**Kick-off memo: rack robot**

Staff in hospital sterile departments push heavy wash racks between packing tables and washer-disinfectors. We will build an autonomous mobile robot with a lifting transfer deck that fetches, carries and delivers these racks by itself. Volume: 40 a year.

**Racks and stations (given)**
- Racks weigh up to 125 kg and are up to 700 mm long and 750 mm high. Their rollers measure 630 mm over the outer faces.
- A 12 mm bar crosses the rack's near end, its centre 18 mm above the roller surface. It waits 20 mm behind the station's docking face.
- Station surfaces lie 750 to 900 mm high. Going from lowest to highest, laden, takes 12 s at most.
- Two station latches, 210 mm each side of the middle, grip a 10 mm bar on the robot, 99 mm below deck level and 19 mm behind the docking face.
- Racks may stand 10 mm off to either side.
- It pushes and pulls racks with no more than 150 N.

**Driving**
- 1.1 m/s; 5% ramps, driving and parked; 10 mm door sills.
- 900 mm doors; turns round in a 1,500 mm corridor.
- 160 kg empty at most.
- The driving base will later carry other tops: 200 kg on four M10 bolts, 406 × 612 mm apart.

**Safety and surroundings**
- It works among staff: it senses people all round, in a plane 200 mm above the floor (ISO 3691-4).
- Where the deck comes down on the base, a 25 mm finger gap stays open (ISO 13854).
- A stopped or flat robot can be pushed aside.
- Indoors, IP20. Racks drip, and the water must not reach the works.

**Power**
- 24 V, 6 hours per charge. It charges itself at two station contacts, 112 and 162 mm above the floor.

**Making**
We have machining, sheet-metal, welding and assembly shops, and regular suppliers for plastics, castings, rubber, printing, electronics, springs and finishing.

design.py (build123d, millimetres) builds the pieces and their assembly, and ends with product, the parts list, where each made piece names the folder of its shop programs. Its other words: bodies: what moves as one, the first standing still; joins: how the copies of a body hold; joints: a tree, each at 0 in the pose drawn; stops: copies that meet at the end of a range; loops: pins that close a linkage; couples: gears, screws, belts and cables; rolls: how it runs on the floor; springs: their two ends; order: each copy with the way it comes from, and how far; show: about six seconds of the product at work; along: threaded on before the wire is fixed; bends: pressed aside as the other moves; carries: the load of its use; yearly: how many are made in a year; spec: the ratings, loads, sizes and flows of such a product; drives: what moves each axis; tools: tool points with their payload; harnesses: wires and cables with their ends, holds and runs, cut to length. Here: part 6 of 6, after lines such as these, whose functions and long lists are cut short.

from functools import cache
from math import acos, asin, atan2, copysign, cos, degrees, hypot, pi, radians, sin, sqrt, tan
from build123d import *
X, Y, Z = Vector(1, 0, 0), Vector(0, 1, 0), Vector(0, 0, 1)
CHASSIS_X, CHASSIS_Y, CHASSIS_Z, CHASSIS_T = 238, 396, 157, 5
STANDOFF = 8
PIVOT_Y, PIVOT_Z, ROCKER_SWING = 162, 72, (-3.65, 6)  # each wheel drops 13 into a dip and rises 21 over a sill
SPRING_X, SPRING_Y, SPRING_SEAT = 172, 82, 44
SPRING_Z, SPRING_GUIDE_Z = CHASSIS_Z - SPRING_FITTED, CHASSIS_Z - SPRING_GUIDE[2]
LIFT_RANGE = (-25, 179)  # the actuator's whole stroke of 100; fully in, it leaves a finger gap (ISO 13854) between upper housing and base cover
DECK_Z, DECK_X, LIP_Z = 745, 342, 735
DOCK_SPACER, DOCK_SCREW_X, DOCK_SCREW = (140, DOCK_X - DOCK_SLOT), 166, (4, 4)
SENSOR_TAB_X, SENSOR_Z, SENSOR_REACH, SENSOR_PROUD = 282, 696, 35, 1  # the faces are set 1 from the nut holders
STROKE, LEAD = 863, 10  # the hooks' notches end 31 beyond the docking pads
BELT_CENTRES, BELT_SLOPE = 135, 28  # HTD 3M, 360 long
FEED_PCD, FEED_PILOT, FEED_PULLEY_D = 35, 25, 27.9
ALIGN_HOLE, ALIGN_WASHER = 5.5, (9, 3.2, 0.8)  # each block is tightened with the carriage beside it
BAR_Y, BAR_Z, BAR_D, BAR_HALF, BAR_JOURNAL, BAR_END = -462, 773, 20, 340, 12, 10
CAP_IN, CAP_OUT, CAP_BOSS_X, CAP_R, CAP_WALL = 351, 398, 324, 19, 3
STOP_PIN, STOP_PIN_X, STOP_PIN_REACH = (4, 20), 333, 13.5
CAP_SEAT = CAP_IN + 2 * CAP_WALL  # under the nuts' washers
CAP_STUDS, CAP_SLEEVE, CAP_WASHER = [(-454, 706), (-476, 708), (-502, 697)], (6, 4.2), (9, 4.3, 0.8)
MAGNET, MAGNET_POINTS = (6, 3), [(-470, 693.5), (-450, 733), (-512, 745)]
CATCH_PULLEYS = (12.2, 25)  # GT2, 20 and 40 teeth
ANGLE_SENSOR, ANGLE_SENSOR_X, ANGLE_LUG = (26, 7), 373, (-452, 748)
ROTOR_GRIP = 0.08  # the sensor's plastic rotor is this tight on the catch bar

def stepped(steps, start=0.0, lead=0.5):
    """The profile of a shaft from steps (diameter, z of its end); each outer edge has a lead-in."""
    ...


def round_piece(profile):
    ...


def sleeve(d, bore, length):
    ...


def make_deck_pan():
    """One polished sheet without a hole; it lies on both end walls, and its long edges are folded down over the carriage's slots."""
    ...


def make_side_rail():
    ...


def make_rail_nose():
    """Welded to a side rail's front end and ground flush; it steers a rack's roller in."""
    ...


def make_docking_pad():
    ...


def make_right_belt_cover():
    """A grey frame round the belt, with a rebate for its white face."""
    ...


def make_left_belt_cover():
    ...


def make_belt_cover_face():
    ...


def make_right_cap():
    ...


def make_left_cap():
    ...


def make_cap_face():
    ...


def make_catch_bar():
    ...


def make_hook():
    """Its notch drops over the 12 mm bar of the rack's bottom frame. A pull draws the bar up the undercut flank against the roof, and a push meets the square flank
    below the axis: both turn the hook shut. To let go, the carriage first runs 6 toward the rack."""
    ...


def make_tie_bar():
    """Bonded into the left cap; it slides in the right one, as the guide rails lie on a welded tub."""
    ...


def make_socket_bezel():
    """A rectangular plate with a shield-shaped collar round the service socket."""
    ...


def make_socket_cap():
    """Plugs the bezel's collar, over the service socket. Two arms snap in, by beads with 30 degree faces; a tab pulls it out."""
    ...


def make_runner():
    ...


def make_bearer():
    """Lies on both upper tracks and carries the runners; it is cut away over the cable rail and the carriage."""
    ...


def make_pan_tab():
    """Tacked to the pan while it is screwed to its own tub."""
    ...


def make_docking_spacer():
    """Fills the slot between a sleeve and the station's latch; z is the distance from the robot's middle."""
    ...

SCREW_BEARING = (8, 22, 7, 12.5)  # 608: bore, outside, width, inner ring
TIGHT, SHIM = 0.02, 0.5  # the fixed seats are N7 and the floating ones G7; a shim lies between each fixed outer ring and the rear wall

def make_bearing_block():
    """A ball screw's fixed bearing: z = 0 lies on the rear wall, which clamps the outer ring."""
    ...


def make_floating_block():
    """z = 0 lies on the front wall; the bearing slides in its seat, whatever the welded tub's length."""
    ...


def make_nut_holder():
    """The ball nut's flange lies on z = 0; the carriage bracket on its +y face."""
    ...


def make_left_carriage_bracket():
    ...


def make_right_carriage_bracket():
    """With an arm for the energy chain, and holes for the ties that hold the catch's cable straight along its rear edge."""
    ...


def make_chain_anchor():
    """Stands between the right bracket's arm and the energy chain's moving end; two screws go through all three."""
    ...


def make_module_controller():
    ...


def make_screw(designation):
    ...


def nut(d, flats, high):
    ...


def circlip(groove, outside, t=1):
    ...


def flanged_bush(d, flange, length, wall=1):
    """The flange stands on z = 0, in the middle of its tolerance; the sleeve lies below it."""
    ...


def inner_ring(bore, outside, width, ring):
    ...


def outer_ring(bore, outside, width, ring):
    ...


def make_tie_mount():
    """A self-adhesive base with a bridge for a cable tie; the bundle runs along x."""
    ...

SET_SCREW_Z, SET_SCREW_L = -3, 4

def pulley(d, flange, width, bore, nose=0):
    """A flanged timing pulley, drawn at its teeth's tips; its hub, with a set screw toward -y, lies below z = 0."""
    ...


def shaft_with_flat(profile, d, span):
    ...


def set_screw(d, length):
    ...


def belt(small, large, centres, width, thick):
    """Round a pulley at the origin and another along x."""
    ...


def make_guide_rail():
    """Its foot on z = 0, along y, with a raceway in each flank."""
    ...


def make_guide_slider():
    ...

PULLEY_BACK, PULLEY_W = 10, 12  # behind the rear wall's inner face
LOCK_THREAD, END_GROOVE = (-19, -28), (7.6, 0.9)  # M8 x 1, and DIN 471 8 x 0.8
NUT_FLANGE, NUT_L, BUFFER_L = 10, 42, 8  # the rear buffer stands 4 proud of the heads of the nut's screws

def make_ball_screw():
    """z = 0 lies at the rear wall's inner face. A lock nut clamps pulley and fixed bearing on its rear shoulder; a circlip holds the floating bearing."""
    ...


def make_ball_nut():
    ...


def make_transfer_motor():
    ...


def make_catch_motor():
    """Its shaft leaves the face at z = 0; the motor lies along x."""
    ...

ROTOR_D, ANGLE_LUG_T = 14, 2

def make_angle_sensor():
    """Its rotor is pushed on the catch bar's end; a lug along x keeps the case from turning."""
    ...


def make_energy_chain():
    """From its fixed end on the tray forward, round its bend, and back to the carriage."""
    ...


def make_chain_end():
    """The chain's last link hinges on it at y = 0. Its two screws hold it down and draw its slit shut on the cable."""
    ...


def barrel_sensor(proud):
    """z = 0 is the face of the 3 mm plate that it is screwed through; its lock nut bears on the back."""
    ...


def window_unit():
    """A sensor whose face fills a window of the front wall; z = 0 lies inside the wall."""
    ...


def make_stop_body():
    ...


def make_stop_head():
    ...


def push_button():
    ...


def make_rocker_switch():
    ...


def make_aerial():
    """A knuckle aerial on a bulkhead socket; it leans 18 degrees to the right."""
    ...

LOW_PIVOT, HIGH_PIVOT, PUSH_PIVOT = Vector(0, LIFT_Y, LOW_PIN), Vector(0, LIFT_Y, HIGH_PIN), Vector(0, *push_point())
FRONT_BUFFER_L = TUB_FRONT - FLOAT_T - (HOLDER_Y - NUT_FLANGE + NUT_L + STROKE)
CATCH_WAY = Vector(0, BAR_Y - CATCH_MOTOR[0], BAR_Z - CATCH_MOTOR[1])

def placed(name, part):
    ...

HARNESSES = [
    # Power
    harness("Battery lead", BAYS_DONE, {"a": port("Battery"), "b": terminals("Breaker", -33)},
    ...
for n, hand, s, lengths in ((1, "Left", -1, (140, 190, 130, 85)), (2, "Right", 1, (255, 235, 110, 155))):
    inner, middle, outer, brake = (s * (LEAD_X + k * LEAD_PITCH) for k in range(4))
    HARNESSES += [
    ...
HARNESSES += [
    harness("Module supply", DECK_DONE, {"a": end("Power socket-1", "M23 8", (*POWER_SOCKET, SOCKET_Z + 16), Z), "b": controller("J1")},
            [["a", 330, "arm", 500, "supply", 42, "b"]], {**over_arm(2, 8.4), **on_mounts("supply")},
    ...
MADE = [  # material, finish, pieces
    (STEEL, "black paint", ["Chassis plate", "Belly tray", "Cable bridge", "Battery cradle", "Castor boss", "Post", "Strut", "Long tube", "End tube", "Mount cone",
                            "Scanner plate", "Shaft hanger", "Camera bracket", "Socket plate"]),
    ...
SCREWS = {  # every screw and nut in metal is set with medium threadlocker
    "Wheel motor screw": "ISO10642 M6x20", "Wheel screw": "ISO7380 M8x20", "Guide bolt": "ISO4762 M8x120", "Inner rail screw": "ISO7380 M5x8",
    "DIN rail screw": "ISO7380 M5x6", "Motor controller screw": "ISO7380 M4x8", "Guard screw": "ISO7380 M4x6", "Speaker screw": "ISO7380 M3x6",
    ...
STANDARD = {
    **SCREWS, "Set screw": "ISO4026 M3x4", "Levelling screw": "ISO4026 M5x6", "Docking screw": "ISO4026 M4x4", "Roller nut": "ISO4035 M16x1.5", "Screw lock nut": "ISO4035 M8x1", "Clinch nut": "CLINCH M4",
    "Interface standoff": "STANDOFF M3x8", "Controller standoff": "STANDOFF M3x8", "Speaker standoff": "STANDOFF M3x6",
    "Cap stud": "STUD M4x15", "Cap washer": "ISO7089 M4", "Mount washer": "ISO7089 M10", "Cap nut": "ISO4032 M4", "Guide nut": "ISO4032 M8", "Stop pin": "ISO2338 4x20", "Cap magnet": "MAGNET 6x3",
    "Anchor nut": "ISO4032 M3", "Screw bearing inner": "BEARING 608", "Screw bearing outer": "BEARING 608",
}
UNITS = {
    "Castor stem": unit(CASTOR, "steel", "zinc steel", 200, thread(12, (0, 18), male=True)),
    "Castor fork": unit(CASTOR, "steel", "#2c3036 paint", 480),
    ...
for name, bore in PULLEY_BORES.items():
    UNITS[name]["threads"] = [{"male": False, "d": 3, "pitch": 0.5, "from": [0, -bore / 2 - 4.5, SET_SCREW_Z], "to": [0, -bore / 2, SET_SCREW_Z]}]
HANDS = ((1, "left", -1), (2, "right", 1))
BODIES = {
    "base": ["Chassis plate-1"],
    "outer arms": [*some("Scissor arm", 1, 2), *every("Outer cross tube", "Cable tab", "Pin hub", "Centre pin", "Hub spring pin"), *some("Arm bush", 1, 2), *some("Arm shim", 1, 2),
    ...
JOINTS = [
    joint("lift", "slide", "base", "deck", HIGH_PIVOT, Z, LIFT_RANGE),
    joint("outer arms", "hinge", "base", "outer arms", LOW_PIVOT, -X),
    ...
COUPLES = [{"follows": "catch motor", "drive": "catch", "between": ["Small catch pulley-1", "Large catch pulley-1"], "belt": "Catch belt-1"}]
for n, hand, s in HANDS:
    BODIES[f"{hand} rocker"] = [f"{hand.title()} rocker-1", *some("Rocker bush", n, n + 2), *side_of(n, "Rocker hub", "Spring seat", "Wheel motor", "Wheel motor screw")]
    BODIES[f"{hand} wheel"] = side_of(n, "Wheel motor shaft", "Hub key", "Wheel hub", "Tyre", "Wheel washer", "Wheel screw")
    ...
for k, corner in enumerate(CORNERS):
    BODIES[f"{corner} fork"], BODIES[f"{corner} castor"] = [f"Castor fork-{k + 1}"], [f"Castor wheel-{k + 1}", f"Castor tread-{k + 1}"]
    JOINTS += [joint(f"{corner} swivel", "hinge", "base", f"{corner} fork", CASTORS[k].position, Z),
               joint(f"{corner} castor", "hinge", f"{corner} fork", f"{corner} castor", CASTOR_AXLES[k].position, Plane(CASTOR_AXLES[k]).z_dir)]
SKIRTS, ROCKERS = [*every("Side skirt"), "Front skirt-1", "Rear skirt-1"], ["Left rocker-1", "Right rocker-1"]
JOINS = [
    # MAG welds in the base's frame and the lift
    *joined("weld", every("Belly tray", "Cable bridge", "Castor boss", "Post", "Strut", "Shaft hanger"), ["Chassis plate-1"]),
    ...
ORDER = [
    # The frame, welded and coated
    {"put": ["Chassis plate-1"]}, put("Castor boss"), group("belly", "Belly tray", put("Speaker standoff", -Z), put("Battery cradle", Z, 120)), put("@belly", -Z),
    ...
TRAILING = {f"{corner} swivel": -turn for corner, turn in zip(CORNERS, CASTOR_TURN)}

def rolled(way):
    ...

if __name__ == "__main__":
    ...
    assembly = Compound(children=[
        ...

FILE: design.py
        *placed("Docking spacer", make_docking_spacer()),  # Docking spacer
        *placed("Docking screw", set_screw(*DOCK_SCREW)),  # Docking screw
        *placed("Docking pad", make_docking_pad()),  # Docking pad
        *placed("Deck pan", make_deck_pan()),  # Deck pan
        *placed("Side rail", make_side_rail()),  # Side rail
        *placed("Rail nose", make_rail_nose()),  # Rail nose
        *placed("Runner", make_runner()),  # Runner
        *placed("Bearer", make_bearer()),  # Bearer
        *placed("Pan tab", make_pan_tab()),  # Pan tab
        *placed("Pan screw", make_screw(SCREWS["Pan screw"])),  # Pan screw
        *placed("Guide rail", make_guide_rail()),  # Guide rail
        *placed("Guide slider", make_guide_slider()),  # Guide slider
        *placed("Guide screw", make_screw(SCREWS["Guide screw"])),  # Guide screw
        *placed("Bearing block", make_bearing_block()),  # Bearing block
        *placed("Floating block", make_floating_block()),  # Floating block
        *placed("Bearing shim", sleeve(21.9, 16, SHIM)),  # Bearing shim
        *placed("Screw bearing outer", outer_ring(*SCREW_BEARING)),  # Screw bearing outer
        *placed("Screw bearing inner", inner_ring(*SCREW_BEARING)),  # Screw bearing inner
        *placed("Bearing circlip", circlip(END_GROOVE[0], 11, 0.8)),  # Bearing circlip
        *placed("Block washer", sleeve(*ALIGN_WASHER)),  # Block washer
        *placed("Rear block screw", make_screw(SCREWS["Rear block screw"])),  # Rear block screw
        *placed("Front block screw", make_screw(SCREWS["Front block screw"])),  # Front block screw
        *placed("Rear buffer", sleeve(22, 14, BUFFER_L)),  # Rear buffer
        *placed("Front buffer", sleeve(22, 14, FRONT_BUFFER_L)),  # Front buffer
        *placed("Ball screw", make_ball_screw()),  # Ball screw
        *placed("Ball nut", make_ball_nut()),  # Ball nut
        *placed("Nut holder", make_nut_holder()),  # Nut holder
        *placed("Ball nut screw", make_screw(SCREWS["Ball nut screw"])),  # Ball nut screw
        *placed("Left carriage bracket", make_left_carriage_bracket()),  # Left carriage bracket
        *placed("Right carriage bracket", make_right_carriage_bracket()),  # Right carriage bracket
        *placed("Slider screw", make_screw(SCREWS["Slider screw"])),  # Slider screw
        *placed("Bracket screw", make_screw(SCREWS["Bracket screw"])),  # Bracket screw
        *placed("Chain anchor", make_chain_anchor()),  # Chain anchor
        *placed("Energy chain", make_energy_chain()),  # Energy chain
        *placed("Chain end", make_chain_end()),  # Chain end
        *placed("Chain screw", make_screw(SCREWS["Chain screw"])),  # Chain screw
        *placed("Anchor screw", make_screw(SCREWS["Anchor screw"])),  # Anchor screw
        *placed("Anchor nut", nut(3, 5.5, 2.4)),  # Anchor nut

        *placed("Transfer motor", make_transfer_motor()),  # Transfer motor
        *placed("Transfer motor shaft", shaft_with_flat(stepped([(8, 23)], -19.9), 8, (4, 23))),  # Transfer motor shaft
        *placed("Transfer motor screw", make_screw(SCREWS["Transfer motor screw"])),  # Transfer motor screw
        *placed("Motor pulley", pulley(FEED_PULLEY_D, 33, PULLEY_W, 8)),  # Motor pulley
        *placed("Screw pulley", pulley(FEED_PULLEY_D, 33, PULLEY_W, 8, nose=4 + SHIM)),  # Screw pulley
        *placed("Screw lock nut", nut(8, 13, 4)),  # Screw lock nut
        *placed("Transfer belt", belt(FEED_PULLEY_D, FEED_PULLEY_D, BELT_CENTRES, 9, 1.3)),  # Transfer belt
        *placed("Left belt cover", make_left_belt_cover()),  # Left belt cover
        *placed("Right belt cover", make_right_belt_cover()),  # Right belt cover
        *placed("Belt cover face", make_belt_cover_face()),  # Belt cover face
        *placed("Belt cover screw", make_screw(SCREWS["Belt cover screw"])),  # Belt cover screw
        *placed("Left cap", make_left_cap()),  # Left cap
        *placed("Right cap", make_right_cap()),  # Right cap
        *placed("Cap stud", round_piece(stepped([(4, 15)], lead=0.2))),  # Cap stud
        *placed("Cap sleeve", sleeve(*CAP_SLEEVE, CAP_SEAT - CAP_IN)),  # Cap sleeve
        *placed("Cap washer", sleeve(*CAP_WASHER)),  # Cap washer
        *placed("Cap nut", nut(4, 7, 3.2)),  # Cap nut
        *placed("Cap magnet", round_piece(stepped([MAGNET], lead=0.2))),  # Cap magnet
        *placed("Cap face", make_cap_face()),  # Cap face
        *placed("Tie bar", make_tie_bar()),  # Tie bar
        *placed("Bar bush", flanged_bush(BAR_JOURNAL, 20, 11)),  # Bar bush
        *placed("Catch bar", make_catch_bar()),  # Catch bar
        *placed("Stop pin", round_piece(stepped([STOP_PIN], lead=0.3))),  # Stop pin
        *placed("Hook", make_hook()),  # Hook
        *placed("Catch motor", make_catch_motor()),  # Catch motor
        *placed("Catch motor shaft", shaft_with_flat(stepped([(5, 13.9)], -16.5, 0.3), 5, (-16.5, -3))),  # Catch motor shaft
        *placed("Catch motor screw", make_screw(SCREWS["Catch motor screw"])),  # Catch motor screw
        *placed("Small catch pulley", pulley(CATCH_PULLEYS[0], 16, 9, 5)),  # Small catch pulley
        *placed("Large catch pulley", pulley(CATCH_PULLEYS[1], 29, 9, BAR_END)),  # Large catch pulley
        *placed("Catch belt", belt(*CATCH_PULLEYS, CATCH_WAY.length, 6, 0.8)),  # Catch belt
        *placed("Angle sensor", make_angle_sensor()),  # Angle sensor
        *placed("Angle rotor", sleeve(ROTOR_D, BAR_END - ROTOR_GRIP, ANGLE_SENSOR[1])),  # Angle rotor
        *placed("Angle sensor screw", make_screw(SCREWS["Angle sensor screw"])),  # Angle sensor screw
        *placed("Controller standoff", sleeve(4.2, 3, STANDOFF)),  # Controller standoff
        *placed("Module controller", make_module_controller()),  # Module controller
        *placed("Controller screw", make_screw(SCREWS["Controller screw"])),  # Controller screw
        *placed("Stop body", make_stop_body()),  # Stop body
        *placed("Stop head", make_stop_head()),  # Stop head
        *placed("Stop nut", nut(22, 26, 5)),  # Stop nut
        *placed("Reset button", push_button()),  # Reset button
        *placed("Reset nut", nut(16, 19, 4)),  # Reset nut
        *placed("Rocker switch", make_rocker_switch()),  # Rocker switch
        *placed("Aerial", make_aerial()),  # Aerial
        *placed("Aerial nut", nut(8, 11, 3)),  # Aerial nut
        *placed("Socket bezel", make_socket_bezel()),  # Socket bezel
        *placed("Bezel screw", make_screw(SCREWS["Bezel screw"])),  # Bezel screw
        *placed("Socket cap", make_socket_cap()),  # Socket cap
        *placed("RFID head", window_unit()),  # RFID head
        *placed("Rack sensor", window_unit()),  # Rack sensor
        *placed("Window screw", make_screw(SCREWS["Window screw"])),  # Window screw
        *placed("Docking sensor", barrel_sensor(0)),  # Docking sensor
        *placed("Proximity switch", barrel_sensor(SENSOR_PROUD)),  # Proximity switch
        *placed("Set screw", set_screw(3, SET_SCREW_L)),  # Set screw
        *placed("Tie mount", make_tie_mount()),  # Tie mount
    ])

product = {
    "name": "AL10 rack robot on a MiR200 mobile base",
    "yearly": 40,
    "pieces": {**{name: {"folder": name.lower().replace(" ", "_"), "material": material, "finish": finish} for material, finish, names in MADE for name in names},
               **{name: {"bought": designation} for name, designation in STANDARD.items()}, **UNITS},
    "bodies": BODIES,
    "joins": JOINS,
    "joints": JOINTS,
    "loops": [{"between": ["inner arms", "deck"], "at": list(HIGH_PIVOT), "axis": list(X)},
              {"between": ["actuator rod", "inner arms"], "at": list(PUSH_PIVOT), "axis": list(X)}],
    "couples": COUPLES,
    "stops": [*[{"joint": "lift", "at": end, "between": ["Actuator rod-1", "Actuator housing-1"]} for end in LIFT_RANGE],
              {"joint": "transfer", "at": 0, "between": ["Ball nut-1", "Rear buffer-1"]}, {"joint": "transfer", "at": STROKE, "between": ["Ball nut-1", "Front buffer-1"]},
              *[{"joint": "catch", "at": end, "between": ["Stop pin-2", "Right cap-1"]} for end in (0, 90)],
              *[{"joint": f"{hand} rocker", "at": at, "between": pair} for n, hand, s in HANDS
                for at, pair in zip(ROCKER_SWING, ([f"Spring seat-{n}", f"Guide washer-{n}"], [ROCKERS[n - 1], f"Bump stop-{n}"]))]],
    "springs": [{"copy": f"Wheel spring-{n}", "from": ["base", [s * SPRING_X, SPRING_Y, CHASSIS_Z]], "to": [f"{hand} rocker", [s * SPRING_X, SPRING_Y, SPRING_Z]]} for n, hand, s in HANDS],
    "bends": [["Energy chain-1", "Chain end-2"]],  # the chain follows its moving end, and its bend rolls along the tray
    "rolls": {"along": list(Y), "wheels": [[f"{hand} wheel", f"Tyre-{n}"] for n, hand, s in HANDS]},
    "drives": [
        # Twice the rated torque for seconds; 168 rpm gives 1.1 m/s. 270 kg speeding up on a 5% slope ask 9.2 N m, and 4.1 N m of each brake at rest.
        *[{"joint": f"{hand} wheel", "by": [f"Wheel motor-{n}", f"Wheel motor shaft-{n}"], "rated": 12, "peak": 24, "speed": 1008, "brake": True} for n, hand, s in HANDS],
        # 5000 N through the scissors' worst ratio, 2.12, less the pins' friction; the screw locks itself
        {"joint": "lift", "by": ["Actuator housing-1", "Actuator rod-1"], "rated": 2250, "peak": 2250, "speed": 16, "brake": True},
        {"joint": "transfer", "by": ["Transfer motor-2", "Transfer motor shaft-2"], "rated": 150, "peak": 150, "speed": 100, "brake": True},
        # The worm locks itself. The angle sensor reads 0 with no rack, 2 to 3 degrees latched on one, and 10 or more with a hook on top of its frame.
        {"joint": "catch", "by": ["Catch motor-1", "Catch motor shaft-1"], "rated": 0.95, "peak": 1, "speed": 90, "brake": True},
    ],
    "tools": [{"on": "Deck pan-1", "at": [0, 0, DECK_Z], "payload_kg": 125}],
    "carries": [{"on": ["Deck pan-1"], "newtons": 1230}],
    # Rails, all from the 24 V battery through 32 A breaker, isolator and main relay, and fused in the terminal row:
    #   +24V_DRIVE  25 A  first poles of both contactors in series, then the motor controller: three phases, Hall sensors and encoder to each wheel motor
    #   +24V_MOTOR  10 A  second poles of both contactors, the power socket and the module's supply cable: the bridges of lift, transfer and catch
    #   +24V_TOP     2 A  the same cable: the module controller's logic and sensors
    #   +24V_AUX    15 A  the converter
    #   +24V_PC     10 A  its four fused outputs, 125 W at most of 240: computer and three USB cameras 45 W; router 7 W; interface board with lights, sonars and speaker 29 W;
    #                     safety controller with scanners, encoders, wheel brakes, contactors and brake relay 44 W
    # The router joins computer, both scanners' range data, safety controller and module controller.
    # The interface board serves ultrasonics (J3), light bands (J4 to J7), loudspeaker (J8) and the main relay's trip coil (J9).
    # The safety controller reads both scanners, each wheel's second encoder, the stop button's two channels, the reset button and the contactors' mirror contacts.
    # It picks the scanners' fields by speed and direction (docking, slow, fast, reverse), and holds the contactors and the wheels' brakes; a stop lasts until reset.
    # The brake release changes both wheel brakes over to the battery, ahead of main relay and converter, to free a dead robot's wheels, though the motor controller's short-circuit relay may still make their motors drag; its third contact keeps
    # the contactors open meanwhile. The main relay is tripped at 5% of charge, which leaves nearly four hours of release.
    # The module controller drives lift (J3, 7 A, ramped, its current measured), transfer (J8, J9) and catch (J10) by bridges; the same plugs bring their encoders
    # and the catch's angle. Without +24V_MOTOR the transfer's brakes close; holding the rocker switch (J5) over opens them from +24V_TOP, stop or no stop.
    # Home switches are on J11 and J17, the other deck sensors and the RFID head on J12 to J16.
    # The power button, which shares a 2 A fuse with the brake release, sets and drops the main relay; the coil returns to the battery's minus ahead of the relay's poles.
    # The isolator is turned by hand from outside. The charge module (1.2 W at 20 A) keeps the charging pads dead, and feeds the battery with the main relay open.
    "harnesses": HARNESSES,
    "order": ORDER,
    "show": [
        {"move": {**TRAILING, **rolled(80)}, "seconds": 0.6},
        {"move": rolled(500), "seconds": 1.2},
        {"move": {"lift": 120, "catch": 90}, "seconds": 1.4},
        {"move": {"transfer": STROKE}, "seconds": 1.3},
        {"move": {"catch": 0}, "seconds": 0.5},
        {"move": {"transfer": 0}, "seconds": 1.3},
        {"move": {"lift": 0}, "seconds": 1.2},
    ],
    "spec": {"grams": 145000, "volts": 24, "ip": 20, "run_hours": 6},
}
